**Bench critical point dryer for electron microscopy samples**

**Who needs it**
- Biology and materials labs that prepare wet specimens for the scanning electron microscope. Drying in air collapses soft tissue.
- The user replaces solvent with liquid CO2, warms it past 31 °C and 74 bar, and lets the gas out.

**What it must do**
- Dry at least eight mesh baskets per run: body 10.4 mm, depth 13 mm, rim 14.6 × 0.5 mm.
- Also take one specimen 55 mm across and 65 mm long, in place of the baskets.
- Keep basket specimens under solvent until the door is nearly shut, then drain them over at least two minutes.
- Show that liquid covers the specimens, through a clear view at least 22 mm across.
- Show pressure and temperature at the front.
- Warm from 20 to 35 °C within 15 minutes.
- Let gas out evenly over ten minutes or more.

**Safety**
- Normal peak is 83 bar at 35 °C. Every unit passes a 150 bar proof test without lasting deformation.
- Pressure releases by itself below 145 bar, away from the user, and the unit stays put.
- The door opens by hand, but not at working pressure.
- The user's eyes are guarded if the view port breaks.
- No electrical parts: the solvents burn.

**Fits with**
- CO2 supply (55 bar) and vent hoses: G1/4 male, flat washer.
- Waste hose: G1/4 nut, 60° cone.
- Lab water, 5 to 40 °C, up to 2 bar, 6 mm hose.
- Ethanol and acetone.

**Size**
- Within 320 mm wide, 230 mm deep and 310 mm high; no more than 18 kg.

**Making**
- 120 a year, by a small precision machine shop.
- No steel moulds or press tools; one fitter assembles and tests each unit.

# The design

**What the pressure asks for**

The relief must stay shut at 83 bar and open below 145 bar. I choose a 128 bar device and a 172 bar proof test, which clears the required 150 bar. All strength figures below use 172 bar, or 17.2 MPa.

**A chamber wide enough for one large specimen**

A single row of eight baskets at 20 mm pitch needs about 100 mm more length than three rows of three. That would make the dryer about 300 mm deep, against 230 mm allowed. Two rows of four would fit, but the bore could not shrink much, because the 55 mm specimen sets it. Three rows of three fill a 63.5 × 82 mm chamber, lying on its side with a window in front and a door behind.

**Heating without electricity**

Water has to do the cooling and warming. A sleeve round the vessel would be pierced by three valves, the stand, the gauge and the thermometer, each needing a water seal. I drill six 6 mm bores lengthwise through the wall instead. Recesses in the end faces link them, closed by brass plates on cork gaskets. Water enters low at the front and leaves high at the rear, which carries air out.

The vessel is brass C360, 114 mm across, turned from bar and chrome plated. It conducts heat far better than stainless steel, and a stainless door does not gall in it. Counting only the metal inside the water bores, radius 31.75 to 46 mm, hoop stress is 17.2 × (46² + 31.75²)/(46² − 31.75²) = 48 MPa. Port edges raise this two to three times locally, which can pass the yield of such thick bar.

**A door that pressure locks**

Taking the seal's 70 mm steel ring bore as the loaded diameter, thrust is 17.2 × π/4 × 70² = 66 kN. A bolted flange would carry it, but the user would work round a ring of bolts at every run. One M84 × 3 thread does the same job. It engages over 17 mm. A groove 6 mm wide and 3 mm deep, milled across the thread a quarter turn from the bar, lets gas out as soon as the seal parts. With three quarters of the remaining root cylinder as metal, shear is 66,000/(0.75 × (π × 80.8 − 6) × 17) = 21 MPa, against about 0.58 × 105 = 61 MPa at which the brass yields in shear.

At 83 bar the thrust is 32 kN. With friction of 0.15 at 41 mm radius, less the 15 N·m that the pitch gives back, opening takes about 180 N·m. A 120 mm bar gives nothing like that. A bonded seal closes the joint, and pressure spreads its lip tighter.

**Seeing in, and guarding the eyes**

Acetone attacks clear plastics, so the pressure window is toughened glass, 42 mm across and 25 mm thick. Borne at its front, out to 19 mm radius, it sees about 1.24 × 17.2 × (19/25)² = 12 MPa, a tenth of the 120 MPa bending strength of toughened glass. PET films keep both faces off steel. A stainless M50 × 1.5 ring holds it and leaves a 25 mm view.

A separate 12.7 mm polycarbonate shield is there to stop splinters. It stands 2 mm off the plate, so gas can leave sideways.

**Valves for a slow let-down**

A ball valve opens its whole bore in a quarter turn. I use a needle with a 1° flank in a 3 mm orifice on a 0.5 mm pitch thread: each turn adds π × 3 × 0.5 × tan 1° = 0.08 mm². After 3 mm of lift, six turns, the needle has left the orifice and the valve fills or flushes freely. A 90° cone behind the needle bears the closing force. Stems are 17-4PH stainless in plated brass bodies.

A valve sealed on its shoulder would point wherever its thread stopped. Here a loose stainless insert, with an O-ring in the vessel and one in the valve, seals at any angle, and a locknut holds the aim. The drain uses the same insert through a screwed adapter, because its outlet lies across the port.

**Keeping specimens wet**

A plain small hole in the carrier would start draining on the bench. The aluminium boat has a 0.75 mm hole closed by a sprung slider. A pin in the chamber floor pushes the slider back over the last 3 mm of travel, which is the door's last turn. About 33 mL then leaves at roughly 0.12 mL/s, so in four to five minutes.

The door pushes only on the pointed tip of the boat's spigot, so its turning hardly rolls the boat. Laser-slit covers hold three baskets each by their rims.

**One pillar for stand and relief**

A relief valve on the side would need another port and would blow at hand height. The hollow pillar already needs a port, so it holds a 128 bar nickel bursting disc, clamped by a copper ring. Gas leaves through a side hole toward the right rear, 38.5 mm above the bench. A 1 mm throat limits the thrust of the gas jet to about 1.25 × 12.8 × π/4 × 1² = 13 N, where a 2 mm one would allow 50 N. Seven 0.8 mm holes in the chamber floor lead to it and hold back any crumb that could block it alone.

The pillar puts the vessel's axis 135.5 mm above the bench, which leaves about 16 mm between drain knob and base.

**Making 120 a year**

- Turning and milling from bar suit the vessel, valves, pillar, door and ring. Threads that end at a shoulder get run-out grooves, and the door's seal face and thread are cut in one chucking.
- Plates, gaskets, films and covers are laser cut; the plates are then turned and drilled, and the covers folded.
- The shield is milled from sheet and sent out to be hard-coated, and the knobs are turned from ribbed aluminium section.
- The base is sand-cast iron from a simple pattern, with draft and stock for machining.
- The slider's spring is wound from wire. Glass, seals, disc, instruments, baskets and screws are bought.

**Assembly**

1. Drive the floor pin home through the fill port above it.
2. Fit gaskets, end plates and water connectors.
3. Stack window seal, liner, glass, cushion and ring; add the shield.
4. Fit inserts and valves, with the drain before the stand.
5. Clamp the disc in the pillar, then join pillar, base and vessel.
6. Add gauge and thermometer, then boat, door and bar.

For the proof test the pillar's port is blanked, since the disc would burst.

**Check against the brief**

- Baskets: met, nine.
- Large specimen: it fits with the boat left out, but needs a coarse wire mesh under it, which is yet to be drawn; 63.5 mm bore and 77 mm between door and floor pin.
- Wet loading and slow drain: to be tested. The slider is a metal fit with 0.04 mm clearance and will weep a little.
- View: met at the window, 25 mm, but missed with the boat in. The boat hides all but the top 6.5 mm of it, so the user sees liquid above the specimens but not a lower level. Will the buyer accept that strip?
- Front readings: met by two dials. The thermometer sits in the wall beside a water bore, so it can lead the chamber; by how much must be measured before release.
- Warming in 15 minutes: to be tested. Ten kilograms of brass by 20 K in ten minutes needs 10 × 380 × 20/600 = 127 W; 2 L/min of water gives that for a 1 K drop.
- Ten-minute let-down: to be tested; it will use a small part of the first turn.
- Proof without lasting deformation: missed at the port edges by the sum below, and to be tested. The wall is also only 5 mm thick beside the thermometer socket, where the stress is still to be calculated. At the ports, three times 48 MPa is 144 MPa, past the 105 MPa or so at which such bar yields, but below twice that, 210 MPa. The edges then yield slightly at the first proof and stay elastic afterwards. That is still lasting deformation: the wall must be thicker or the metal stronger, unless the buyer agrees to judge by the bore alone, which must measure the same after the proof.
- Relief: met by the disc, as 128 bar ± 5% is at most 134 bar. With √(RT) = 243 m/s for CO2 at 40 °C, the 1 mm throat passes about 0.67 × 12.8 MPa × 0.785 mm² / 243 m/s = 28 g/s, or 17 g/s if two fifths are lost. The chamber's 260 mL hold less than 260 g, which could all leave in about 15 s, while warming by water takes minutes. The user must wipe the floor's holes clear before each run. The large specimen would lie on all seven and could shut them, so it must rest on a coarse wire mesh, for which the bore leaves 8.5 mm. Whether fine crumbs can pack in the throat has to be tried. Its passage is a dead leg that flushing hardly reaches, so a trial must show whether solvent left there harms the specimens.
- Staying put during release: to be tested on a wet bench. Against 160 N of weight, the 50 N of a 2 mm throat would need friction of 0.31, which such a bench may not give; the 13 N of the 1 mm throat needs 0.08.
- Door: met at working pressure. Below about 7 bar, 15 N·m could turn it, and there is no interlock; the user must vent fully. Behind a plain thread, 7 bar could throw the door with 0.7 × π/4 × 70² = 2,700 N. The groove leaves about 8 mm² free, which passes 0.67 × 243 × 8 = 1,300 mL/s, so the chamber's 260 mL blows down in about a second, while over four turns still hold.
- Opening by hand: met, with a second hand on the vessel if the door sticks. A 170 mm base would lift at 150 N × 0.085 m = 12.8 N·m, less than a hard pull of 15 N·m. The base is therefore 210 mm wide and lifts at 160 N × 0.105 m = 16.8 N·m. That is little above the pull, so it has to be tried. Flats at front and rear keep the base 170 mm deep, because the door's bar, slid down through its hole, would strike a full round.
- Eye guard: to be tested. It holds no pressure, and acetone crazes bare polycarbonate, so the shield is hard-coated all over after milling. It must still be wiped with something else, and is splashed with acetone before the test.
- No electrical parts: met. Hose connections: met, by female G1/4 valve unions with a flat seat, a male G1/4 drain outlet with a 60° cone, and 7.3 mm barbs for the 6 mm water hose. The jacket's seals at 2 bar are to be tested.
- Tooling: met; the base needs a pattern, but no steel mould.
- One fitter: not shown; the first unit must be built and tested single-handed.
- Solvents: met with EPDM seals. CO2 can blister them, so the door seal is inspected at each run.
- Size: met, about 280 × 200 × 276 mm with valves open.
- Mass: met, about 16.3 kg.

**Open points**

- The stress beside the thermometer socket is not yet settled, and the model that follows has neither a thicker wall there or at the ports, nor a fuller view past the boat, nor the mesh under the large specimen.
- That stress holds up its release, and so do the port edges, the mesh, the throat's trial with fine crumbs, the measurement of the thermometer's lead and the buyer's answer on the view.

design.py (build123d, millimetres) builds the pieces and their assembly, and ends with product, the parts list, where each made piece names the folder of its shop programs. Its other words: bodies: what moves as one, the first standing still; joins: how the copies of a body hold; joints: a tree, each at 0 in the pose drawn; after: joints that move first; holds_by: the pair that keeps a setting, or hand, or load; loose: taken away before the rest moves; stops: copies that meet at the end of a range; followers: pushed along until they touch; springs: their two ends; order: each copy with the way it comes from, and how far; show: about six seconds of the product at work; comes_out: pulls right out; yearly: how many are made in a year; spec: the ratings, loads, sizes and flows of such a product. Part 1 of 2:

FILE: design.py
"""Manual critical point dryer: a water-jacketed CO2 pressure vessel with window, screw door, three valves and a specimen boat."""
from collections import namedtuple
from math import copysign, cos, radians, sin, tan

from build123d import *


Thread = namedtuple("Thread", "name d pitch core")
G14 = Thread("G1/4", 13.16, 1.337, 11.8)  # ISO 228
M2, M2_5, M3 = Thread("M2", 2, 0.4, 1.6), Thread("M2.5", 2.5, 0.45, 2.05), Thread("M3", 3, 0.5, 2.5)
M4, M6, M8 = Thread("M4", 4, 0.7, 3.3), Thread("M6", 6, 1, 5), Thread("M8x1", 8, 1, 7)
M8_FINE, M12, M16 = Thread("M8x0.5", 8, 0.5, 7.5), Thread("M12x1", 12, 1, 11), Thread("M16x1.5", 16, 1.5, 14.5)
M50, M84 = Thread("M50x1.5", 50, 1.5, 48.4), Thread("M84x3", 84, 3, 80.8)  # ring and door: under 25 MPa of shear at proof
EDGE, FINE_EDGE, LEAD_IN, RAMP = 0.5, 0.3, 30, 20  # chamfers, and the angles of the cones that lead O-rings and the boat in

# Vessel: z along its axis from the middle, positive toward the window; y up; angles as seen from the front
VESSEL_D, END = 114, 76
CHAMBER_D, CHAMBER_L, CHAMBER_MOUTH, DOOR_SEAT = 63.5, 82, 65.5, -53
CHAMBER_FRONT = DOOR_SEAT + CHAMBER_L
DOOR_RELIEF_D, DOOR_RELIEF_W = 84.6, 6
RING_RELIEF_D, RING_RELIEF_W, RING_FLOOR = 50.6, 3, 64.2
GLASS_D, GLASS_T, GLASS_FRONT, GLASS_BORE, APERTURE = 42, 25, 63, 42.3, 30
SEAL_T, CUSHION_T, LINER_BORE, LINER_T = 3.4, 0.5, 36, 0.25  # cushion and liner keep both faces of the glass off steel
WINDOW_SEAL, DOOR_SEAL = (32.6, 35.7, 41.4, SEAL_T), (66.7, 70, 79.5, SEAL_T)  # lip bore, ring bore, outside, thickness
DOOR_SKIN, PILLAR_SKIN = (64.5, 0.4), (11.45, 0.3)  # bore and thickness of the rubber skins that centre these seals
PILLAR_SEAL = (13.74, 16.2, 20.57, 2.03)  # bonded seal G1/4
WINDOW_SEAT = GLASS_FRONT - GLASS_T - LINER_T - SEAL_T
TOP, BOTTOM, GAUGE_ANGLE, THERMO_ANGLE = 90, 270, 135, 45
FILL_Z, VENT_PORT_Z, DRAIN_PORT_Z, GAUGE_Z, THERMO_Z, WATER_Z = 25, -37, -42, 21, 0, 64.5
VALVE_PORTS = [(TOP, FILL_Z), (TOP, VENT_PORT_Z), (BOTTOM, DRAIN_PORT_Z)]  # fill, vent, drain
PILLAR_PORT = (BOTTOM, 0)
WATER_PORTS = [(BOTTOM, WATER_Z), (TOP, -WATER_Z)]  # inlet, outlet
SPOT_R, SPOT_D, WATER_SPOT_D = 56, 22, 16  # spot faces
PORT_FLOOR, GAUGE_FLOOR, RUN_OUT, PASSAGE_D = 41, 43.8, 2.1, 3.5
SIEVE_D, SIEVE_R = 0.8, 2.5  # holes over the pillar's port, finer than its throat
WATER_TAP_L, WATER_DRILL_L = 9, 11
THERMO_OFFSET, PLUG_SEAT_D, PLUG_SEAT, SOCKET_D, SOCKET_FLOOR, WELL_D, WELL_FLOOR = 41, 19, 27, 14, 14, 6.2, -13.5
SOCKET_MOUTH = 15.5
PIN_D, PIN_L, PIN_FOOT, PIN_HOLE, PILOT_D, PILOT_L, PIN_KNURL_L = 3, 25, 42, 2.98, 2.9, 3.5, 6

# Water jacket: recesses that pass clear of the screws lead through four bores in turn, then through the top two side by side
BOLT_R = 49
WATER_D, WATER_ANGLES = 6, [67.5 + 45 * k for k in range(6)]
RECESS_W, RECESS_DEPTH, BOW_R, FEED_D, FEED_L = 7, 5, 39, 6.8, 12
FRONT_RECESSES = [(BOTTOM, WATER_ANGLES[5], BOLT_R), (*WATER_ANGLES[3:5], BOW_R), (*WATER_ANGLES[1:3], BOW_R), (*WATER_ANGLES[:2], BOLT_R)]
REAR_RECESSES = [(*WATER_ANGLES[k:k + 2], BOLT_R) for k in (0, 2, 4)]  # from, to, radius of the middle

# End plates, shield and retaining ring
PLATE_T, FRONT_BORE, REAR_BORE = 6, 51, 85  # the bores clear the ring and the door
GASKET_T, GASKET_GAP = 2, 1.5  # the screws squeeze the cork by a quarter
SCREW_ANGLES, SINK_D, SCREW_HEAD_D, SCREW_RIM = range(45, 360, 90), 12, 11, 0.4
SCREW_L, SCREW_HOLE, SCREW_TAP_L, SCREW_DRILL_L, SCREW_SEAL_T = 20, 6.6, 15, 18, 0.3
CROSS_L, CROSS_TIP, CROSS_W, CROSS_DEPTH = 6.6, 2, 1.4, 3.2
CAP_HEADS = {M2_5: (4.5, 2), M3: (5.5, 2.5)}  # ISO 4762 head and key
SHIELD_D, SHIELD_T, SHIELD_SCREW_R, SHIELD_HOLE, SHIELD_SCREW_L = 76, 12.7, 31.5, 2.9, 20
SHIELD_SPACER = (3.2, 6, 2)  # gas from a failed window leaves sideways under the shield
SHIELD_ANGLES = range(0, 360, 90)
VIEW_D, CONE_D, CONE_L = 25, 37, 15
RING_L, RING_NOSE_D, RING_NOSE_L = 19.5, 38, 1.5  # tightened to 20 Nm
RING_SLOT_W, RING_SLOT_DEPTH, RING_TURN = 3, 2.5, 12

# Door: z = 0 is the face that bears on the seal
DOOR_T, DOOR_SPIGOT_D, DOOR_SPIGOT_L, DOOR_CHAMFER = 22.5, 65.7, 3, 2  # the spigot takes a G 2 1/4 bonded seal
DOOR_HOLE_D, DOOR_HOLE_MOUTH, DOOR_HOLE_L = 5.3, 7.5, 19
DOOR_GROOVE_W, DOOR_GROOVE_DEPTH = 6, 3  # lets leftover gas out past the thread while most turns still hold
DOOR_BOSS_D, DOOR_L, BAR_Z, BAR_HOLE = 25, 43, 36, 6.2
BAR_D, BAR_L, BAR_SHIFT = 6, 120, 12

# Valve: z along the stem, z = 0 on the axis of the side union
BLOCK, COLLAR_D, COLLAR_END, OUTLET_END, UNION_D, UNION_END = 18, 17, -11.5, -29, 17, 21
STUD_END, STUD_NOSE_D, STUD_NOSE_L, UNION_TAP_L = -33.5, 11.4, 2.5, 10.5
UNION_FLOOR = UNION_END - UNION_TAP_L - RUN_OUT  # a G1/4 stud seals on a flat washer here, as in EN 837-1
OUTLET_CONE_D = 10.4  # 60 degree seat for a G1/4 hose nut, ISO 8434-6
NECK_END, STEM_TAP_L, STEM_DRILL_L, GLAND_BORE, SEAT_Z, SEAT_D, LIFT = 25, 13, 14, 6, -3, 3, 3
SLEEVE_D = 16
SLEEVE_END, SLEEVE_BORE, SLEEVE_AF, SLEEVE_FLAT_L = 34, 6.2, 14, 5
NEEDLE_D, NEEDLE_L, ORIFICE_L = 2.94, 2, 2  # a 1 degree needle meters 0.08 mm2 a turn, and then leaves the orifice
NOSE_D, LAND_D, LAND_Z = 5, 5.9, 2  # the 90 degree cone under the nose shuts the seat and bears the closing force
GLAND_Z, GLAND_W, STEM_THREAD_Z, SHANK_D = 3.5, 2, 14, 6
FLANGE_D, FLANGE_Z, FLANGE_END = 9.5, 26.5, 28  # the stem's opening stop
SQUARE, DRIVE, SQUARE_Z, SQUARE_END, STEM_END = 4.5, 4.4, 36, 42.5, 50
KNOB_D, KNOB_Z, KNOB_END, KNOB_CHAMFER, RIBS, RIB_DEPTH = 24, 19.5, 59.5, 1, 56, 0.4
NUT_BORE, NUT_D, NUT_SLOT = 15, 14.8, 1.5
SKIRT_D, KNOB_FLOOR, NUT_TAP_L, NUT_DRILL_L = 17, 43.5, 8, 10.5
LOCK_WASHER = (4.3, 9, 0.5)  # DIN 137
NUT_Z = KNOB_FLOOR + LOCK_WASHER[2]
LOCKNUT_AF, LOCKNUT_D, LOCKNUT_T = 18, 20, 4
INSERT_D, INSERT_L, INSERT_LAND, INSERT_SEAT_D, INSERT_SEAT_L, INSERT_MOUTH, PORT_GAP = 7.94, 16, 1.2, 8, 7, 9, 3
INSERT_GROOVES = [INSERT_LAND, INSERT_L - INSERT_LAND - GLAND_W]
ADAPTER_L, ADAPTER_KEY, ADAPTER_WASHER = 32.5, 6, (8.2, 11.5, 1)  # hexagon socket; DIN 7603 ring
UNION_AIM = 135  # the top unions point to the left rear; the inserts seal over two full turns of a valve
STEM_RING, PORT_RING, WINDOW_RING, PLUG_RING = (3.5, 1.5), (5.5, 1.5), (37.5, 2), (9.5, 3)  # O-rings, bore and cord

# Stand: z is the height above the bench in the base, and above the base in the pillar's body
BASE_D, BASE_RIM, BASE_TOP_D, BASE_H = 210, 10, 73, 24
BASE_DEPTH = 170  # between flats at front and rear, which keep the base clear of the door's bar
HOLLOW_D, HOLLOW_DEPTH = 140, 1  # the base stands on its rim
PILLAR_D, PILLAR_AF, PILLAR_CORNERS, PILLAR_TURN = 23.5, 25, 28, 15
PILLAR_L, FOOT_D, FOOT_L, HEX_L, HEX_GAP = 44.5, 22.5, 3, 8, 1
BASE_STUD_L, DISC_Z, PILLAR_TAP_L, OUTLET_D, OUTLET_FLOOR, VENT_D, VENT_Z, VENT_AIM = 22, 21, 21, 8, 11, 5, 14.5, 30
DISC_D, DISC_T, DISC_DOME, CLAMP_BORE, CLAMP_T = 14, 0.1, 1.5, 10.2, 0.9  # the 1 mm copper ring as crushed
TOP_STUD_L, TOP_NOSE_L, RELIEF_D = 16, 4, 3
THROAT_D, THROAT_L = 1, 8
SHOULDER_HEIGHT = BASE_H + PILLAR_L + HEX_GAP + HEX_L  # the top is tightened to 30 Nm on the copper ring and disc; its hexagon stays clear of the body
AXIS_HEIGHT = SHOULDER_HEIGHT + PILLAR_SEAL[3] + SPOT_R
TOP_NOSE_Z = BASE_H + DISC_Z + DISC_T + CLAMP_T - SHOULDER_HEIGHT

# Water connector for 6 mm hose, and thermometer plug
BARB_AF, BARB_CORNERS, BARB_HEX_L, BARB_END = 12, 13.5, 4, 19
BARB_D, BARB_ROOT, BARB_PITCH, BARBS = 7.3, 6.5, 3.5, 3
BARB_STUD_L, BARB_BORE = 9, 4
BARB_WASHER = (8.2, 12, 1)  # DIN 7603 hard fibre ring, which the thread draws tight
PLUG_D, PLUG_SHANK_L, PLUG_HEAD_D, PLUG_L = 13.95, 12, 18, 62
PLUG_GROOVE_Z, PLUG_GROOVE_W, PLUG_TAP_L, PLUG_DRILL_L = 2.5, 4, 12.5, 15

# Instruments: z toward the viewer from the stem's axis, the stem along -y
GAUGE_SWEEP, BAR_SWEEP, THERMO_SWEEP = 270, 261, 285  # 3000 psi, 200 bar, 100 C
DIAL_T, LENS_T, LENS_Z, ARBOR_D, POINTER_Z = 0.5, 1.5, 2.5, 1.5, 2.5
INSTRUMENT_SCREW = (4, 1.6, 4)  # head, its height, length
GAUGE_POINTER, THERMO_POINTER = (24, 10, 5.5), (35, 17, 7)  # length, tail, hub
GAUGE_D, GAUGE_BACK, GAUGE_BEZEL_D, GAUGE_BEZEL_Z, GAUGE_FRONT, GAUGE_DIAL_D, GAUGE_DIAL_Z = 71, -10, 73, 0, 22, 64, 10
GAUGE_SHOULDER, GAUGE_AF, GAUGE_THREAD_L, GAUGE_TIP_D, GAUGE_TIP_L = 49, 14, 11, 5, 2  # EN 837-1 G1/4 B
GAUGE_NECK_L, GAUGE_PANEL, GAUGE_PANEL_Y, GAUGE_PANEL_DEPTH = 3, (18, 40, 2), -12, 1  # the sunk panel under the back screws
GAUGE_WASHER = (5.2, 11.5, 3.2)  # hard fibre, as tightened; its thickness is chosen so that the dial faces forward
GAUGE_SCALES = [(61, GAUGE_SWEEP, 23, 24.6, 0.25), (7, GAUGE_SWEEP, 23, 25.5, 0.6),  # ticks, arc, from radius, to radius, width
                (41, BAR_SWEEP, 20.8, 22.2, 0.25), (5, BAR_SWEEP, 19.5, 22.2, 0.6)]
GAUGE_ROLL, THERMO_ROLL, BACK_ROLL = 2.5, 4, 2  # rounded edges of the cases
REST_PIN, REST_PIN_D, BLOW_OUT_D = (-11.8, -13.6), 1.5, 12
GAUGE_DIAL_SCREWS, GAUGE_BACK_SCREWS, BLOW_OUT = [(-4.5, -13), (4.5, -13)], [(-4, -29), (4, -29), (0, -16)], (17, -9)
THERMO_D, THERMO_BACK, THERMO_BEZEL_D, THERMO_BEZEL_Z, THERMO_FRONT, THERMO_DIAL_D, THERMO_DIAL_Z = 92, -12, 96, 26, 36, 83, 25
THERMO_SHOULDER, THERMO_AF, THERMO_THREAD_L, THERMO_STEM_D, THERMO_STEM_L = 52, 17, 10, 6, 90
THERMO_SCALES = [(101, THERMO_SWEEP, 33, 37, 0.3), (21, THERMO_SWEEP, 31, 34.5, 0.4), (11, THERMO_SWEEP, 30, 34.5, 1.1)]
THERMO_SEAM_Z, THERMO_SEAM_W, HUB_CAP_D = 4, 0.6, 4.5
THERMO_DIAL_SCREWS, THERMO_TURN, ROOM_C = [(-8, 0), (8, 0)], -15, 20

# Boat: z = 0 is its front face, y up from the chamber's axis
BOAT_D, BOAT_WAIST_D, BOAT_NOSE_D, BOAT_L, FRONT_FLANGE, REAR_FLANGE, BOAT_TOP = 63.3, 60, 58, 80.5, 10, 22, 6
SPIGOT_D, SPIGOT_TIP_D, SPIGOT_L = 4.9, 1, 20  # the turning door pushes on the tip alone, and so can't roll the boat
BOAT_FRONT = DOOR_SEAT - SEAL_T + DOOR_SPIGOT_L - DOOR_HOLE_L + SPIGOT_L + BOAT_L
LANE_PITCH, LANE_W, LANE_L, LANE_R, LANE_Y, LANE_Z, TROUGH_W, TROUGH_L, TROUGH_Y = 18, 16.5, 70, 1.5, 4, -43.5, 13, 64, -10
LANES = [-LANE_PITCH, 0, LANE_PITCH]
CHANNEL_Z, CHANNEL_W, SUMP_D, SUMP_Y, DRAIN_D, GUTTER_W, GUTTER_Y = -53.5, 8, 3, -12.5, 0.75, 5, -29.5
DRAIN_Z = DRAIN_PORT_Z - BOAT_FRONT  # the boat empties over the drain port
SLIDER_Y, SLIDER_BORE, SLIDER_D, SLIDER_L, SLIDER_TRAVEL, OVER_TRAVEL = -18, 8, 7.96, 72, 3, 1
KEEL_MOUTH, KEEL_L, KEEL_R, KEEL_Y = 14, 6.5, 2.5, -15.5  # takes the pin up to 10 degrees off level, before the slider meets it
STOP_Z, STOP_SEAT_Y, STOP_SEAT_D, STOP_L, BREATHER_Z = -20, -26.4, 6, 6, -77
STOP_WAIST_D, DRAIN_WAIST_D, DRAIN_WAIST_W, POCKET_D, POCKET_L = 4.4, 6.6, 2, 4.7, 13.5
SPRING_D, SPRING_WIRE, SPRING_L, SPRING_FREE, SPRING_COILS = 4.4, 0.45, 15, 21, 12
SLIDER_NOSE = FILL_Z - PIN_D / 2 - BOAT_FRONT
SLIDER_FLOOR = SLIDER_NOSE - SLIDER_L + POCKET_L - SPRING_L
STOP_WAIST = (STOP_WAIST_D, STOP_Z - SLIDER_NOSE - M3.d / 2 - SLIDER_TRAVEL, STOP_Z - SLIDER_NOSE + M3.d / 2 + OVER_TRAVEL)
DRAIN_WAIST = (DRAIN_WAIST_D, DRAIN_Z - SLIDER_NOSE - DRAIN_WAIST_W / 2, DRAIN_Z - SLIDER_NOSE + DRAIN_WAIST_W / 2)
COVER_W, COVER_L, COVER_T, HEM_R, HEM_L = 16, 68, 0.3, 0.45, 1.6
SLIT_W, SLIT_L, SLIT_PITCH, SLIT_COUNT = 0.4, 5, (6, 1.2), (2, 51)
BASKET_D, BASKET_L, BASKET_WALL, BASKET_RIM_D, BASKET_RIM_T, BASKET_PITCH = 10.4, 13, 0.3, 14.6, 0.5, 20

CUT = Mode.SUBTRACT
FLIP = Rot(0, 180, 0)
UP = (Align.CENTER, Align.CENTER, Align.MIN)


def polar(r, angle):
    return r * cos(radians(angle)), r * sin(radians(angle))


def radial(angle, z, offset=0):
    """A frame on the vessel's axis whose z points outward at an angle, and whose y points to the rear."""
    return Pos(0, 0, z) * Rot(0, 0, angle - 90) * Pos(offset, 0, 0) * Rot(-90, 0, 0)


def root(thread):
    """The diameter of a male thread's relief and of its chamfered tip."""
    return round(thread.d - 1.4 * thread.pitch, 1)


def relief(thread, tip, shoulder):
    """The diameter and the two ends of the groove that a male thread runs out into."""
    return root(thread), shoulder + copysign(max(round(2 * thread.pitch, 1), 1.4), tip - shoulder), shoulder


def stud(thread, tip, shoulder):
    """The outline of a male thread from its tip to its shoulder, with chamfer and relief."""
    d, end, _ = relief(thread, tip, shoulder)
    return [(d, tip), (thread.d, tip + copysign((thread.d - d) / 2, shoulder - tip)), (thread.d, end), (d, end), (d, shoulder)]


def barrel(d, z0, z1, edge=EDGE):
    """The outline of a cylinder with both edges chamfered."""
    return [(d - 2 * edge, z0), (d, z0 + edge), (d, z1 - edge), (d - 2 * edge, z1)]


def cone_length(d, wide_d, angle=LEAD_IN):
    return (wide_d - d) / 2 / tan(radians(angle))


def lead_in(d, mouth_d, z):
    """The outline of the cone that leads an O-ring down into a bore."""
    return [(d, z - cone_length(d, mouth_d)), (mouth_d, z)]


def port_stud(tip, shoulder):
    """A G1/4 stud whose plain nose clears the run-out of a port's thread."""
    end = tip + copysign(STUD_NOSE_L, shoulder - tip)
    return [(STUD_NOSE_D, tip), (STUD_NOSE_D, end), *stud(G14, end, shoulder)[1:]]


def turned(outline, mode=Mode.ADD):
    """Revolves an outline of (diameter, z) about z."""
    with BuildSketch(Plane.XZ) as section:
        Polygon((0, outline[0][1]), *[(d / 2, z) for d, z in outline], (0, outline[-1][1]), align=None)
    revolve(section.sketch.faces(), Axis.Z, mode=mode)


def rod(d, z0, z1, mode=Mode.ADD):
    with Locations((0, 0, (z0 + z1) / 2)):
        Cylinder(d / 2, abs(z1 - z0), mode=mode)


def bore(d, z0, z1):
    rod(d, z0, z1, CUT)


def funnel(d, mouth_d, z):
    foot = lead_in(d, mouth_d, z)[0][1]
    with Locations((0, 0, foot)):
        Cone(d / 2, mouth_d / 2, z - foot, align=UP, mode=CUT)


def waist(from_d, d, z0, z1):
    """Turns a groove in a round piece."""
    bore(from_d + 1, z0, z1)
    rod(d, z0, z1)


def insert_seat():
    """The reamed bore, under z = 0, in which one O-ring of a port insert seals."""
    bore(INSERT_SEAT_D, -INSERT_SEAT_L, 0)
    funnel(INSERT_SEAT_D, INSERT_MOUTH, 0)


def tapped(thread, mouth, thread_end, floor):
    bore(thread.d, mouth, thread_end)
    bore(thread.core, mouth, floor)


def flats(across, sides, z0, z1):
    """Cuts spanner flats on a turned piece; one of them faces +y."""
    with BuildSketch(Plane.XY.offset(z0)) as waste:
        Circle(across)
        RegularPolygon(across / 2, sides, major_radius=False, rotation=90 + 180 / sides, mode=CUT)
    extrude(waste.sketch, z1 - z0, mode=CUT)


def recess_points(start, end, middle_r):
    return polar(BOLT_R, start), polar(middle_r, (start + end) / 2), polar(BOLT_R, end)


SCREWS = [polar(BOLT_R, a) for a in SCREW_ANGLES]
SHIELD_SCREWS = [polar(SHIELD_SCREW_R, a) for a in SHIELD_ANGLES]
WATER_BORES = [polar(BOLT_R, a) for a in WATER_ANGLES]
SIEVE = [(0, 0), *[polar(SIEVE_R, a) for a in range(0, 360, 60)]]
GAUGE_SCREWS = [*[radial(a, GAUGE_BEZEL_Z + INSTRUMENT_SCREW[0]) * Pos(0, 0, GAUGE_BEZEL_D / 2) for a in (0, 180)],
                *[Pos(x, y, GAUGE_BACK + GAUGE_PANEL_DEPTH) * FLIP for x, y in GAUGE_BACK_SCREWS],
                *[Pos(x, y, GAUGE_DIAL_Z + DIAL_T) for x, y in GAUGE_DIAL_SCREWS]]
THERMO_SCREWS = [Pos(x, y, THERMO_DIAL_Z + DIAL_T) for x, y in THERMO_DIAL_SCREWS]
RIB_OUTLINE = [polar(KNOB_D / 2 - RIB_DEPTH * (k % 2), 180 * k / RIBS) for k in range(2 * RIBS)]

# Turned outlines, (diameter, z) with z rising
BASE = [(BASE_D - 2 * EDGE, 0), (BASE_D, EDGE), (BASE_D, BASE_RIM), (BASE_TOP_D, BASE_H)]
RING = [(RING_NOSE_D, 0), (RING_NOSE_D, RING_NOSE_L), *barrel(M50.d, RING_NOSE_L, RING_L, 1)]
DOOR = [*barrel(DOOR_SPIGOT_D, -DOOR_SPIGOT_L, 0)[:2], (DOOR_SPIGOT_D, 0), *barrel(M84.d, 0, DOOR_T, DOOR_CHAMFER),
        (DOOR_BOSS_D, DOOR_T), *barrel(DOOR_BOSS_D, DOOR_T, DOOR_L, 1)[2:]]
CHAMBER = [(CHAMBER_MOUTH, DOOR_SEAT), (CHAMBER_D, DOOR_SEAT + cone_length(CHAMBER_D, CHAMBER_MOUTH, RAMP)), (CHAMBER_D, CHAMBER_FRONT)]
PIN = [*barrel(PILOT_D, 0, PIN_L, FINE_EDGE)[:2], (PILOT_D, PILOT_L - FINE_EDGE), (PIN_D, PILOT_L), *barrel(PIN_D, 0, PIN_L, FINE_EDGE)[2:]]
COLLAR = [(COLLAR_D, COLLAR_END), (COLLAR_D, -BLOCK / 2)]
VALVE_STUD, DRAIN_STUD = [*port_stud(STUD_END, COLLAR_END), *COLLAR], [*stud(G14, OUTLET_END, COLLAR_END), *COLLAR]
VALVE_NECK = stud(M12, NECK_END, BLOCK / 2)[::-1]
STEM_TIP = [*barrel(NEEDLE_D, SEAT_Z - NEEDLE_L, SEAT_Z, FINE_EDGE)[:2], (SEAT_D, SEAT_Z), (NOSE_D, SEAT_Z + (NOSE_D - SEAT_D) / 2)]
STEM = [*STEM_TIP, (NOSE_D, LAND_Z), (LAND_D, LAND_Z), (LAND_D, GLAND_Z),
        (STEM_RING[0], GLAND_Z), (STEM_RING[0], GLAND_Z + GLAND_W), (LAND_D, GLAND_Z + GLAND_W), (LAND_D, STEM_THREAD_Z),
        *stud(M8_FINE, STEM_THREAD_Z, FLANGE_Z), (FLANGE_D, FLANGE_Z), (FLANGE_D, FLANGE_END),
        (SHANK_D, FLANGE_END), (SHANK_D, SQUARE_END), *stud(M4, STEM_END, SQUARE_END)[::-1]]
INSERT = barrel(INSERT_D, 0, INSERT_L, FINE_EDGE)
ADAPTER = [*port_stud(0, ADAPTER_L)[:3], *port_stud(ADAPTER_L, 0)[2::-1]]
PILLAR_BODY = [*stud(M16, -BASE_STUD_L, 0), (FOOT_D, 0), (FOOT_D, FOOT_L), *barrel(PILLAR_CORNERS, FOOT_L, FOOT_L + HEX_L, 1),
               (PILLAR_D, FOOT_L + HEX_L), *barrel(PILLAR_D, 0, PILLAR_L)[2:]]
PILLAR_TOP = [(DISC_D, TOP_NOSE_Z), (DISC_D, TOP_NOSE_Z + TOP_NOSE_L), *stud(M16, TOP_NOSE_Z + TOP_NOSE_L, -HEX_L)[1:],
              *barrel(PILLAR_CORNERS, -HEX_L, 0, 1), *port_stud(TOP_STUD_L, 0)[::-1]]
BARB_TAIL = [(d, BARB_END - k * BARB_PITCH + rise) for k in range(BARBS, 0, -1) for d, rise in ((BARB_ROOT, 0), (BARB_D, 0.6))]
CONNECTOR = [*stud(M8, -BARB_STUD_L, 0), *barrel(BARB_CORNERS, 0, BARB_HEX_L), (BARB_D, BARB_HEX_L), *BARB_TAIL, (BARB_ROOT - EDGE, BARB_END)]
PLUG = [*barrel(PLUG_D, 0, PLUG_L)[:2], (PLUG_D, PLUG_GROOVE_Z), (PLUG_RING[0], PLUG_GROOVE_Z),
        (PLUG_RING[0], PLUG_GROOVE_Z + PLUG_GROOVE_W), (PLUG_D, PLUG_GROOVE_Z + PLUG_GROOVE_W), (PLUG_D, PLUG_SHANK_L),
        *barrel(PLUG_HEAD_D, PLUG_SHANK_L, PLUG_L)]
SPIGOT = [(SPIGOT_TIP_D, -BOAT_L - SPIGOT_L), (SPIGOT_D, cone_length(SPIGOT_TIP_D, SPIGOT_D) - BOAT_L - SPIGOT_L), (SPIGOT_D, -BOAT_L)]
WAIST_RAMP = cone_length(BOAT_WAIST_D, BOAT_D, RAMP)
WAIST = [(BOAT_D, REAR_FLANGE - BOAT_L), (BOAT_WAIST_D, REAR_FLANGE - BOAT_L + WAIST_RAMP),
         (BOAT_WAIST_D, -FRONT_FLANGE - WAIST_RAMP), (BOAT_D, -FRONT_FLANGE)]
HULL = [*SPIGOT, *barrel(BOAT_D, -BOAT_L, 0)[:2], *WAIST, (BOAT_D, -cone_length(BOAT_NOSE_D, BOAT_D, RAMP)), (BOAT_NOSE_D, 0)]


# ---- Vessel and closures

def make_vessel():
    with BuildPart() as vessel:
        turned(barrel(VESSEL_D, -END, END))
        bore(M84.d, -END, DOOR_SEAT)
        bore(DOOR_RELIEF_D, DOOR_SEAT - DOOR_RELIEF_W, DOOR_SEAT)
        turned(CHAMBER, CUT)
        bore(APERTURE, CHAMBER_FRONT, WINDOW_SEAT)
        bore(GLASS_BORE, WINDOW_SEAT, RING_FLOOR)
        bore(RING_RELIEF_D, RING_FLOOR, RING_FLOOR + RING_RELIEF_W)
        bore(M50.d, RING_FLOOR, END)
        with Locations(*WATER_BORES):
            bore(WATER_D, -END, END)
        for side, recesses, (angle, _) in zip((1, -1), (FRONT_RECESSES, REAR_RECESSES), WATER_PORTS):
            with BuildSketch(Plane.XY.offset(side * END)):
                for recess in recesses:
                    SlotArc(Edge.make_three_point_arc(*recess_points(*recess)), RECESS_W)
            extrude(amount=RECESS_DEPTH, both=True, mode=CUT)
            with Locations(polar(BOLT_R, angle)):  # leads from the recess to the water connector
                bore(FEED_D, side * END, side * (END - FEED_L))
            with Locations(*SCREWS):
                tapped(M6, side * END, side * (END - SCREW_TAP_L), side * (END - SCREW_DRILL_L))
        with Locations(*[radial(*port) for port in WATER_PORTS]):
            bore(WATER_SPOT_D, SPOT_R, VESSEL_D)
            tapped(M8, SPOT_R, SPOT_R - WATER_TAP_L, SPOT_R - WATER_DRILL_L)
        with Locations(*[radial(*port) for port in (*VALVE_PORTS, PILLAR_PORT)]):  # G1/4 ports
            bore(SPOT_D, SPOT_R, VESSEL_D)
            tapped(G14, SPOT_R, PORT_FLOOR + RUN_OUT, PORT_FLOOR)
        with Locations(*[radial(*port) for port in VALVE_PORTS]):
            bore(PASSAGE_D, 0, PORT_FLOOR)
        with Locations(*[radial(*PILLAR_PORT) * Pos(*hole) for hole in SIEVE]):  # keeps crumbs out of the relief throat
            bore(SIEVE_D, 0, PORT_FLOOR)
        with Locations(*[radial(*port) * Pos(0, 0, PORT_FLOOR) for port in VALVE_PORTS]):
            insert_seat()
        with Locations(radial(GAUGE_ANGLE, GAUGE_Z)):  # G1/4 gauge port
            tapped(G14, VESSEL_D, GAUGE_FLOOR + RUN_OUT, GAUGE_FLOOR)
            bore(PASSAGE_D, 0, GAUGE_FLOOR)
        with Locations(radial(THERMO_ANGLE, THERMO_Z, THERMO_OFFSET)):  # blind thermometer well; its thermal grease is left out
            bore(PLUG_SEAT_D, PLUG_SEAT, VESSEL_D)
            bore(SOCKET_D, SOCKET_FLOOR, PLUG_SEAT)
            funnel(SOCKET_D, SOCKET_MOUTH, PLUG_SEAT)
            bore(WELL_D, WELL_FLOOR, SOCKET_FLOOR)
        with Locations(radial(BOTTOM, FILL_Z)):  # the pin stands here on its pilot, and is driven home through the fill port
            bore(PIN_HOLE, 0, PIN_FOOT)
    return vessel.part


def make_locating_pin():
    with BuildPart() as pin:  # the straight knurl that grips at its foot is drawn plain
        turned(PIN)
    return pin.part


def end_plate(opening, shield_screws=()):
    with BuildPart() as plate:
        turned(barrel(VESSEL_D, 0, PLATE_T))
        Hole(opening / 2)
        with Locations(*[(x, y, PLATE_T) for x, y in SCREWS]):
            CounterSinkHole(SCREW_HOLE / 2, SINK_D / 2, counter_sink_angle=90)
        for place in shield_screws:
            with Locations(place):
                Hole(M2_5.d / 2)
    return plate.part


def make_front_plate():
    return end_plate(FRONT_BORE, SHIELD_SCREWS)


def make_rear_plate():
    return end_plate(REAR_BORE)


def gasket(opening):
    with BuildPart() as cork:
        with BuildSketch():
            Circle(VESSEL_D / 2 - EDGE)
            Circle(opening / 2, mode=CUT)
            with Locations(*SCREWS):
                Circle(SCREW_HOLE / 2, mode=CUT)
        extrude(amount=GASKET_T)  # as cut, before it is squeezed
    return cork.part


def make_front_gasket():
    return gasket(FRONT_BORE)


def make_rear_gasket():
    return gasket(REAR_BORE)


def make_window_cushion():
    return washer(VIEW_D, GLASS_D, CUSHION_T)


def make_window_liner():
    return washer(LINER_BORE, GLASS_D, LINER_T)


def make_retaining_ring():
    with BuildPart() as ring:
        turned(RING)
        turned([(VIEW_D, 0), (VIEW_D, RING_L - CONE_L), (CONE_D, RING_L)], CUT)
        with Locations((0, 0, RING_L - RING_SLOT_DEPTH)):  # slots for the flat spanner
            Box(2 * M50.d, RING_SLOT_W, RING_SLOT_DEPTH, align=UP, mode=CUT)
    return ring.part


def make_shield():
    with BuildPart() as shield:  # a guard against splinters, which stands off the plate
        Cylinder(SHIELD_D / 2, SHIELD_T, align=UP)
        chamfer(shield.edges().sort_by(Axis.Z)[-1], EDGE)
        with Locations(*SHIELD_SCREWS):
            Hole(SHIELD_HOLE / 2)
    return shield.part


def make_door():
    with BuildPart() as door:
        turned(DOOR)
        with Locations((0, -M84.d / 2, 0)):  # groove across the thread, a quarter turn from the bar
            Box(DOOR_GROOVE_W, 2 * DOOR_GROOVE_DEPTH, DOOR_T, align=UP, mode=CUT)
        with Locations(FLIP):  # takes the boat's spigot
            bore(DOOR_HOLE_D, DOOR_SPIGOT_L - DOOR_HOLE_L, DOOR_SPIGOT_L)
            funnel(DOOR_HOLE_D, DOOR_HOLE_MOUTH, DOOR_SPIGOT_L)
        with Locations(Location((0, 0, BAR_Z), (0, 90, 0))):
            Hole(BAR_HOLE / 2)
    return door.part


def make_door_bar():
    with BuildPart() as bar:
        turned(barrel(BAR_D, -BAR_L / 2, BAR_L / 2))
    return bar.part


def make_water_connector():
    with BuildPart() as connector:
        turned(CONNECTOR)
        flats(BARB_AF, 6, 0, BARB_HEX_L)
        Hole(BARB_BORE / 2)
    return connector.part


def make_thermometer_plug():
    with BuildPart() as plug:
        turned(PLUG)
        tapped(G14, PLUG_L, PLUG_L - PLUG_TAP_L, PLUG_L - PLUG_DRILL_L)
        Hole(WELL_D / 2)
    return plug.part


# ---- Valves

def angle_body(outline, stud_end):
    with BuildPart() as body:
        Box(BLOCK, BLOCK, BLOCK)
        turned(outline)
        turned(VALVE_NECK)
        with Locations(Rot(0, 90, 0)):  # G1/4 union
            rod(UNION_D, BLOCK / 2, UNION_END)
            tapped(G14, UNION_END, UNION_END - UNION_TAP_L, UNION_FLOOR)
            bore(SEAT_D, 0, UNION_END)
        tapped(M8_FINE, NECK_END, NECK_END - STEM_TAP_L, NECK_END - STEM_DRILL_L)
        bore(GLAND_BORE, SEAT_Z, NECK_END)
        funnel(GLAND_BORE, M8_FINE.core, NECK_END - STEM_DRILL_L)
        bore(SEAT_D, stud_end, SEAT_Z)  # its upper edge is the seat, which the first closing beds round the needle
        bore(PASSAGE_D, stud_end, SEAT_Z - ORIFICE_L)
    return body.part


def make_valve_body():
    with BuildPart() as body:
        add(angle_body(VALVE_STUD, STUD_END))
        with Locations(Pos(0, 0, STUD_END) * FLIP):
            insert_seat()
    return body.part


def make_drain_body():
    with BuildPart() as body:
        add(angle_body(DRAIN_STUD, OUTLET_END))
        with Locations(Pos(0, 0, OUTLET_END) * FLIP):
            funnel(PASSAGE_D, OUTLET_CONE_D, 0)
    return body.part


def make_valve_stem():
    with BuildPart() as stem:
        turned(STEM)
        flats(DRIVE, 4, SQUARE_Z, SQUARE_END)
    return stem.part


def make_sleeve_nut():
    with BuildPart() as sleeve:  # tightened on the block to 12 Nm, four times the most that a hand puts on the knob
        turned(barrel(SLEEVE_D, BLOCK / 2, SLEEVE_END))
        tapped(M12, BLOCK / 2, NECK_END + RUN_OUT, FLANGE_END + LIFT)  # the floor stops the opening stem
        bore(SLEEVE_BORE, NECK_END, SLEEVE_END)
        with BuildSketch(Plane.XY.offset(SLEEVE_END)):
            Circle(SLEEVE_D)
            Rectangle(SLEEVE_AF, SLEEVE_D + 2, mode=CUT)
        extrude(amount=-SLEEVE_FLAT_L, mode=CUT)
    return sleeve.part


def make_knob():
    with BuildPart() as knob:
        with BuildSketch(Plane.XY.offset(KNOB_Z)):
            Polygon(*RIB_OUTLINE, align=None)
            Rectangle(SQUARE, SQUARE, mode=CUT)
        extrude(amount=KNOB_END - KNOB_Z)
        turned(barrel(KNOB_D + 2 * EDGE, KNOB_Z, KNOB_END, KNOB_CHAMFER + EDGE), Mode.INTERSECT)
        bore(SKIRT_D, KNOB_Z, SQUARE_Z)
        bore(NUT_BORE, KNOB_FLOOR, KNOB_END)
    return knob.part


def make_knob_nut():
    with BuildPart() as nut:
        turned(barrel(NUT_D, NUT_Z, KNOB_END))
        tapped(M4, NUT_Z, NUT_Z + NUT_TAP_L, NUT_Z + NUT_DRILL_L)
        with Locations((0, 0, KNOB_END - NUT_SLOT)):
            Box(2 * NUT_D, NUT_SLOT, NUT_SLOT, align=UP, mode=CUT)
    return nut.part


def make_locknut():
    with BuildPart() as nut:
        turned(barrel(LOCKNUT_D, 0, LOCKNUT_T, 1))
        flats(LOCKNUT_AF, 6, 0, LOCKNUT_T)
        Hole(G14.d / 2)
    return nut.part


def make_port_insert():
    with BuildPart() as insert:  # floats between vessel and valve, with an O-ring in the bore of each
        turned(INSERT)
        for z in INSERT_GROOVES:
            waist(INSERT_D, PORT_RING[0], z, z + GLAND_W)
        Hole(SEAT_D / 2)
    return insert.part


def make_drain_adapter():
    with BuildPart() as adapter:  # a key tightens it to 20 Nm on a copper ring in the drain body; a locknut sets the aim
        turned(ADAPTER)
        with Locations(FLIP):
            insert_seat()
        with BuildSketch():
            RegularPolygon(ADAPTER_KEY / 2, 6, major_radius=False)
        extrude(amount=ADAPTER_L, mode=CUT)
    return adapter.part


# ---- Stand

def make_base():
    with BuildPart() as base:
        turned(BASE)
        Box(2 * BASE_D, BASE_DEPTH, 2 * BASE_H, mode=Mode.INTERSECT)
        turned([(HOLLOW_D + 2 * HOLLOW_DEPTH, 0), (HOLLOW_D, HOLLOW_DEPTH)], CUT)
        Hole(M16.d / 2)
    return base.part


def make_pillar_body():
    with BuildPart() as pillar:
        turned(PILLAR_BODY)
        flats(PILLAR_AF, 6, FOOT_L, FOOT_L + HEX_L)
        tapped(M16, PILLAR_L, PILLAR_L - PILLAR_TAP_L, DISC_Z)
        bore(OUTLET_D, OUTLET_FLOOR, DISC_Z)
        with Locations(radial(VENT_AIM, VENT_Z)):  # vents to the right rear: marked on a trial assembly with its vessel, then drilled
            bore(VENT_D, 0, PILLAR_D)
    return pillar.part


def make_pillar_top():
    with BuildPart() as top:
        turned(PILLAR_TOP)
        flats(PILLAR_AF, 6, -HEX_L, 0)
        bore(RELIEF_D, TOP_NOSE_Z, TOP_STUD_L - THROAT_L)
        Hole(THROAT_D / 2)
    return top.part


# ---- Boat

def make_boat():
    with BuildPart() as boat:
        turned(HULL)
        deck, keel = Plane(radial(TOP, LANE_Z)), Plane(radial(BOTTOM, 0))
        split(bisect_by=deck.offset(BOAT_TOP), keep=Keep.BOTTOM)
        with BuildSketch(deck.offset(LANE_Y)):  # closed lanes for the covers, behind the place that the fill jet strikes
            with GridLocations(LANE_PITCH, 0, len(LANES), 1):
                RectangleRounded(LANE_W, LANE_L, LANE_R)
        extrude(amount=BOAT_D, mode=CUT)
        with BuildSketch(deck.offset(TROUGH_Y)):  # troughs, and the channel that links them and lets tweezers at the covers
            with GridLocations(LANE_PITCH, 0, len(LANES), 1):
                SlotOverall(TROUGH_L, TROUGH_W, rotation=90)
            with Locations((0, LANE_Z - CHANNEL_Z)):
                Rectangle(2 * LANE_PITCH, CHANNEL_W)
        extrude(amount=BOAT_D, mode=CUT)
        with Locations((0, SLIDER_Y)):
            bore(SLIDER_BORE, SLIDER_FLOOR, 0)
        with BuildSketch(keel.offset(-KEEL_Y)) as notch:  # straddles the locating pin
            Trapezoid(KEEL_MOUTH, KEEL_L, 90 - LEAD_IN, align=(Align.CENTER, Align.MIN))
            fillet(notch.vertices().group_by(Axis.Y)[-1], KEEL_R)
        extrude(amount=BOAT_D, mode=CUT)
        with BuildSketch(keel.offset(-GUTTER_Y)):  # lets the chamber floor drain past the flanges
            Rectangle(GUTTER_W, BOAT_L, align=(Align.CENTER, Align.MIN))
        extrude(amount=BOAT_D, mode=CUT)
        with Locations(radial(TOP, DRAIN_Z)):
            bore(SUMP_D, SUMP_Y, TROUGH_Y)
            bore(DRAIN_D, SLIDER_Y, SUMP_Y)
        with Locations(radial(TOP, DRAIN_Z), radial(TOP, BREATHER_Z)):
            bore(SUMP_D, -BOAT_D, SLIDER_Y)
        with Locations(radial(TOP, STOP_Z)):
            bore(STOP_SEAT_D, -BOAT_D, STOP_SEAT_Y)
            bore(M3.d, STOP_SEAT_Y, SLIDER_Y)
    return boat.part


def make_slider():
    with BuildPart() as slider:
        turned(barrel(SLIDER_D, -SLIDER_L, 0, FINE_EDGE))
        waist(SLIDER_D, *STOP_WAIST)
        waist(SLIDER_D, *DRAIN_WAIST)
        bore(POCKET_D, -SLIDER_L, POCKET_L - SLIDER_L)  # takes the spring
    return slider.part


def make_slider_spring():
    return washer(SPRING_D - 2 * SPRING_WIRE, SPRING_D, SPRING_L)


def make_cover():
    with BuildPart() as cover:
        with BuildSketch(Plane.XZ):  # both edges are folded under, to take the baskets' rims
            SlotOverall(COVER_W, 2 * (HEM_R + COVER_T))
            SlotOverall(COVER_W - 2 * COVER_T, 2 * HEM_R, mode=CUT)
            Rectangle(COVER_W - 2 * (HEM_R + COVER_T + HEM_L), COVER_W, align=(Align.CENTER, Align.MAX), mode=CUT)
        extrude(amount=COVER_L / 2, both=True)
        with BuildSketch():
            with GridLocations(*SLIT_PITCH, *SLIT_COUNT):
                SlotOverall(SLIT_L, SLIT_W)
        extrude(amount=HEM_R + COVER_T, mode=CUT)
    return cover.part


# ---- Bought parts

def washer(inside, outside, thickness):
    with BuildPart() as ring:
        rod(outside, 0, thickness)
        Hole(inside / 2)
    return ring.part


def make_o_ring(inside, cord):
    with BuildPart() as ring:
        Torus((inside + cord) / 2, cord / 2)
    return ring.part


def make_seal_lip(inside, web, _, thickness, skin=None):
    """The rubber of a bonded seal, which stands proud of its steel ring until it is tightened."""
    r, w, proud = inside / 2, (web - inside) / 2, 0.15 * thickness
    lower = [(r, 0.3 * thickness), (r + w / 4, -proud), (r + w / 2, -proud), (r + w, 0)]
    with BuildPart() as lip:
        with BuildSketch(Plane.XZ):
            Polygon(*lower, *[(x, thickness - z) for x, z in reversed(lower)], align=None)
        revolve(axis=Axis.Z)
        if skin:
            rod(inside + w, (thickness - skin[1]) / 2, (thickness + skin[1]) / 2)
            Hole(skin[0] / 2)
    return lip.part


def make_window():
    with BuildPart() as glass:
        turned(barrel(GLASS_D, 0, GLASS_T))
    return glass.part


def make_plate_screw():
    with BuildPart() as screw:
        turned([(M6.d, -SCREW_L), (M6.d, -SCREW_RIM - (SCREW_HEAD_D - M6.d) / 2), (SCREW_HEAD_D, -SCREW_RIM), (SCREW_HEAD_D, 0)])
        with BuildSketch(Plane.XZ, Plane.YZ):  # cross recess
            Polygon((-CROSS_L / 2, 0), (-CROSS_TIP / 2, -CROSS_DEPTH), (CROSS_TIP / 2, -CROSS_DEPTH), (CROSS_L / 2, 0), align=None)
        extrude(amount=CROSS_W / 2, both=True, mode=CUT)
    return screw.part


def make_screw_seal():
    """A nylon cone under a countersunk head; z = 0 is the plate's face."""
    top, foot = (SCREW_HEAD_D + 2 * SCREW_SEAL_T - SINK_D) / 2, (SCREW_HOLE + 2 * SCREW_SEAL_T - SINK_D) / 2
    with BuildPart() as seal:
        turned([(SCREW_HOLE + 2 * SCREW_SEAL_T, foot), (SCREW_HEAD_D + 2 * SCREW_SEAL_T, top)])
        turned([(SCREW_HOLE, foot), (SCREW_HEAD_D, top)], CUT)
    return seal.part


def make_cap_screw(thread, length):
    d, (head, key) = thread.d, CAP_HEADS[thread]
    with BuildPart() as screw:
        turned([(d, -length), (d, 0), (head, 0), (head, 0.9 * d), (head - 0.2 * d, d)])
        with BuildSketch(Plane.XY.offset(d)):
            RegularPolygon(key / 2, 6, major_radius=False)
        extrude(amount=-0.55 * d, mode=CUT)
    return screw.part


def make_bursting_disc():
    r = OUTLET_D / 2 - DISC_T
    with BuildPart() as disc:
        with BuildSketch(Plane.XZ):
            with BuildLine():
                for z in (0, DISC_T):
                    TangentArc((0, z - DISC_DOME), (r, z), tangent=(1, 0))
                Polyline((r, 0), (DISC_D / 2, 0), (DISC_D / 2, DISC_T), (r, DISC_T))
                Line((0, -DISC_DOME), (0, DISC_T - DISC_DOME))
            make_face()
        revolve(axis=Axis.Z)
    return disc.part


def make_basket():
    with BuildPart() as basket:  # the mesh is drawn as a plain wall
        rod(BASKET_RIM_D, 0, BASKET_RIM_T)
        for d, mode in ((BASKET_D, Mode.ADD), (BASKET_D - 2 * BASKET_WALL, CUT)):
            rod(d, BASKET_D / 2 - BASKET_L, BASKET_RIM_T, mode)
            with Locations((0, 0, BASKET_D / 2 - BASKET_L)):
                Sphere(d / 2, mode=mode)
    return basket.part


def instrument_case(d, back, bezel_d, bezel_z, front, dial_d, dial_z, roll, screws):
    with BuildPart() as case:
        rod(d, back, bezel_z)
        fillet(case.edges().sort_by(Axis.Z)[0], BACK_ROLL)
        rod(bezel_d, bezel_z, front)
        fillet(case.edges().sort_by(Axis.Z)[-1], roll)
        bore(dial_d, dial_z, front)
        fillet(case.edges().group_by(Axis.Z)[-1].sort_by(SortBy.RADIUS)[0], roll / 2)
        bore(dial_d + LENS_T, front - LENS_Z - LENS_T, front - LENS_Z)  # the bezel holds the lens
        rod(ARBOR_D, dial_z, dial_z + POINTER_Z + 2 * DIAL_T)
        with Locations(*screws):
            bore(M2.d, -INSTRUMENT_SCREW[2] - 1, 0)
    return case.part


def make_gauge_case():
    with BuildPart() as case:
        add(instrument_case(GAUGE_D, GAUGE_BACK, GAUGE_BEZEL_D, GAUGE_BEZEL_Z, GAUGE_FRONT, GAUGE_DIAL_D, GAUGE_DIAL_Z,
                            GAUGE_ROLL, GAUGE_SCREWS))
        with Locations(BLOW_OUT):
            rod(BLOW_OUT_D, GAUGE_BACK - 1, GAUGE_BACK)
        with BuildSketch(Plane((0, GAUGE_PANEL_Y, GAUGE_BACK))):
            RectangleRounded(*GAUGE_PANEL)
        extrude(amount=GAUGE_PANEL_DEPTH, mode=CUT)
    return case.part


def make_gauge_stem():
    thread_end = GAUGE_SHOULDER + GAUGE_THREAD_L
    with BuildPart() as stem:
        with Locations(radial(BOTTOM, 0)):
            Box(GAUGE_AF, GAUGE_AF, GAUGE_SHOULDER - GAUGE_NECK_L, align=UP)
            rod(G14.core, 0, GAUGE_SHOULDER)
            rod(G14.d, GAUGE_SHOULDER, thread_end)
            chamfer(stem.edges().sort_by(Axis.Y)[0], (G14.d - root(G14)) / 2)
            rod(GAUGE_TIP_D, thread_end, thread_end + GAUGE_TIP_L)
            bore(GAUGE_TIP_D / 2, GAUGE_SHOULDER, thread_end + GAUGE_TIP_L)
        Hole(GAUGE_D / 2)
        bore(GAUGE_BEZEL_D, GAUGE_BEZEL_Z, GAUGE_FRONT)
    return stem.part


def make_thermometer_case():
    with BuildPart() as case:
        add(instrument_case(THERMO_D, THERMO_BACK, THERMO_BEZEL_D, THERMO_BEZEL_Z, THERMO_FRONT, THERMO_DIAL_D, THERMO_DIAL_Z,
                            THERMO_ROLL, THERMO_SCREWS))
        waist(THERMO_D, THERMO_D - THERMO_SEAM_W, THERMO_SEAM_Z, THERMO_SEAM_Z + THERMO_SEAM_W)
        with Locations((0, 0, THERMO_DIAL_Z + POINTER_Z)):  # cap over the pointer's hub
            rod(HUB_CAP_D, 1.5 * DIAL_T, 3 * DIAL_T)
        with BuildSketch(Plane(radial(BOTTOM, 0))):
            RegularPolygon(THERMO_AF / 2, 6, major_radius=False)
        extrude(amount=THERMO_SHOULDER)
        with Locations(radial(BOTTOM, 0)):
            rod(G14.d, THERMO_SHOULDER, THERMO_SHOULDER + THERMO_THREAD_L)
            rod(THERMO_STEM_D, THERMO_SHOULDER, THERMO_SHOULDER + THERMO_STEM_L)
    return case.part


def make_dial(d, sweep, scales, screws, rest_pin=None):
    with BuildPart() as dial:  # the printed ticks are drawn as slits
        with BuildSketch():
            Circle(d / 2)
            with Locations((0, 0), *screws):
                Circle(M2.d / 2 + 0.1, mode=CUT)
            for ticks, arc, inner, outer, width in scales:
                with PolarLocations((inner + outer) / 2, ticks, TOP + sweep / 2 - arc, arc, endpoint=True):
                    Rectangle(outer - inner, width, mode=CUT)
        extrude(amount=DIAL_T)
        if rest_pin:
            with Locations(rest_pin):
                rod(REST_PIN_D, 0, POINTER_Z + DIAL_T)
    return dial.part


def make_pointer(length, tail, hub):
    with BuildPart() as pointer:
        with BuildSketch():
            Circle(hub / 2)
            Polygon((0, -0.9), (length, -0.25), (length, 0.25), (0, 0.9), align=None)
            Polygon((0, 0.5), (1 - tail, 0.3 * tail), (-tail, 0), (1 - tail, -0.3 * tail), (0, -0.5), align=None)
            Circle(ARBOR_D / 2 + 0.05, mode=CUT)
        extrude(amount=DIAL_T)
    return pointer.part


def make_lens(d):
    with BuildPart() as lens:
        rod(d + LENS_T, -LENS_T, 0)
    return lens.part


def make_instrument_screw():
    d, height, length = INSTRUMENT_SCREW
    with BuildPart() as screw:
        rod(d, 0, height)
        fillet(screw.edges().sort_by(Axis.Z)[-1], height / 2)
        rod(M2.d, -length, 0)
        with Locations((0, 0, height)):
            Box(d, d / 6, height / 2, mode=CUT)
    return screw.part


# ---- Places in the product

VESSEL = Location((0, 0, AXIS_HEIGHT), (90, 0, 0))
ENDS = [VESSEL * Pos(0, 0, END), VESSEL * FLIP * Pos(0, 0, END)]  # front and rear face, z outward
FACES = [end * Pos(0, 0, GASKET_GAP + PLATE_T) for end in ENDS]
SHIELD = FACES[0] * Pos(0, 0, SHIELD_SPACER[2])
SCREW_TOP = SCREW_RIM + SCREW_SEAL_T + (SCREW_HEAD_D - SINK_D) / 2
DOOR_AT = VESSEL * Pos(0, 0, DOOR_SEAT - SEAL_T) * FLIP
PORTS = [VESSEL * radial(*port) for port in VALVE_PORTS]

TOP_VALVES = [port * Pos(0, 0, PORT_FLOOR + PORT_GAP - STUD_END) * Rot(0, 0, UNION_AIM) for port in PORTS[:2]]
INSERTS = [port * Pos(0, 0, PORT_FLOOR + (PORT_GAP - INSERT_L) / 2) for port in PORTS]
ADAPTER_AT = PORTS[2] * Pos(0, 0, PORT_FLOOR + PORT_GAP)
DRAIN_R = PORT_FLOOR + PORT_GAP + ADAPTER_L + ADAPTER_WASHER[2] + UNION_FLOOR
VALVES = [*TOP_VALVES, Location((0, -DRAIN_PORT_Z, AXIS_HEIGHT - DRAIN_R), (0, -90, 0))]
OPENED = {"fill": 0, "vent": LIFT, "drain": 0}
STEMS = [valve * Pos(0, 0, lift) for valve, lift in zip(VALVES, OPENED.values())]
WATER = [VESSEL * radial(*port) * Pos(0, 0, SPOT_R) for port in WATER_PORTS]
PILLAR = Location((0, 0, BASE_H), (0, 0, PILLAR_TURN))
GAUGE_PORT = VESSEL * radial(GAUGE_ANGLE, GAUGE_Z) * Pos(0, 0, GAUGE_FLOOR)
GAUGE = GAUGE_PORT * Pos(0, 0, GAUGE_WASHER[2] + GAUGE_THREAD_L + GAUGE_SHOULDER) * Rot(90, 0, 0)
PLUG_AT = VESSEL * radial(THERMO_ANGLE, THERMO_Z, THERMO_OFFSET) * Pos(0, 0, PLUG_SEAT - PLUG_SHANK_L)
THERMO = PLUG_AT * Pos(0, 0, PLUG_L + THERMO_SHOULDER) * Rot(0, 0, THERMO_TURN) * Rot(90, 0, 0)
PER_C, PER_BAR = THERMO_SWEEP / 100, BAR_SWEEP / 200  # degrees of the pointers
BOAT = VESSEL * Pos(0, 0, BOAT_FRONT)
SLIDER = BOAT * Pos(0, SLIDER_Y, SLIDER_NOSE)
COVERS = [BOAT * radial(TOP, LANE_Z, x) * Pos(0, 0, LANE_Y + COVER_T + HEM_R) for x in LANES]

if __name__ == "__main__":
    valve_body, valve_stem, sleeve_nut, knob, knob_nut = make_valve_body(), make_valve_stem(), make_sleeve_nut(), make_knob(), make_knob_nut()
    plate_screw, screw_seal, cover, basket = make_plate_screw(), make_screw_seal(), make_cover(), make_basket()
    assembly = Compound(children=[
        Location() * make_base(),  # Base-1
        PILLAR * make_pillar_body(),  # Pillar body-1
        PILLAR * Pos(0, 0, DISC_Z) * make_bursting_disc(),  # Bursting disc-1
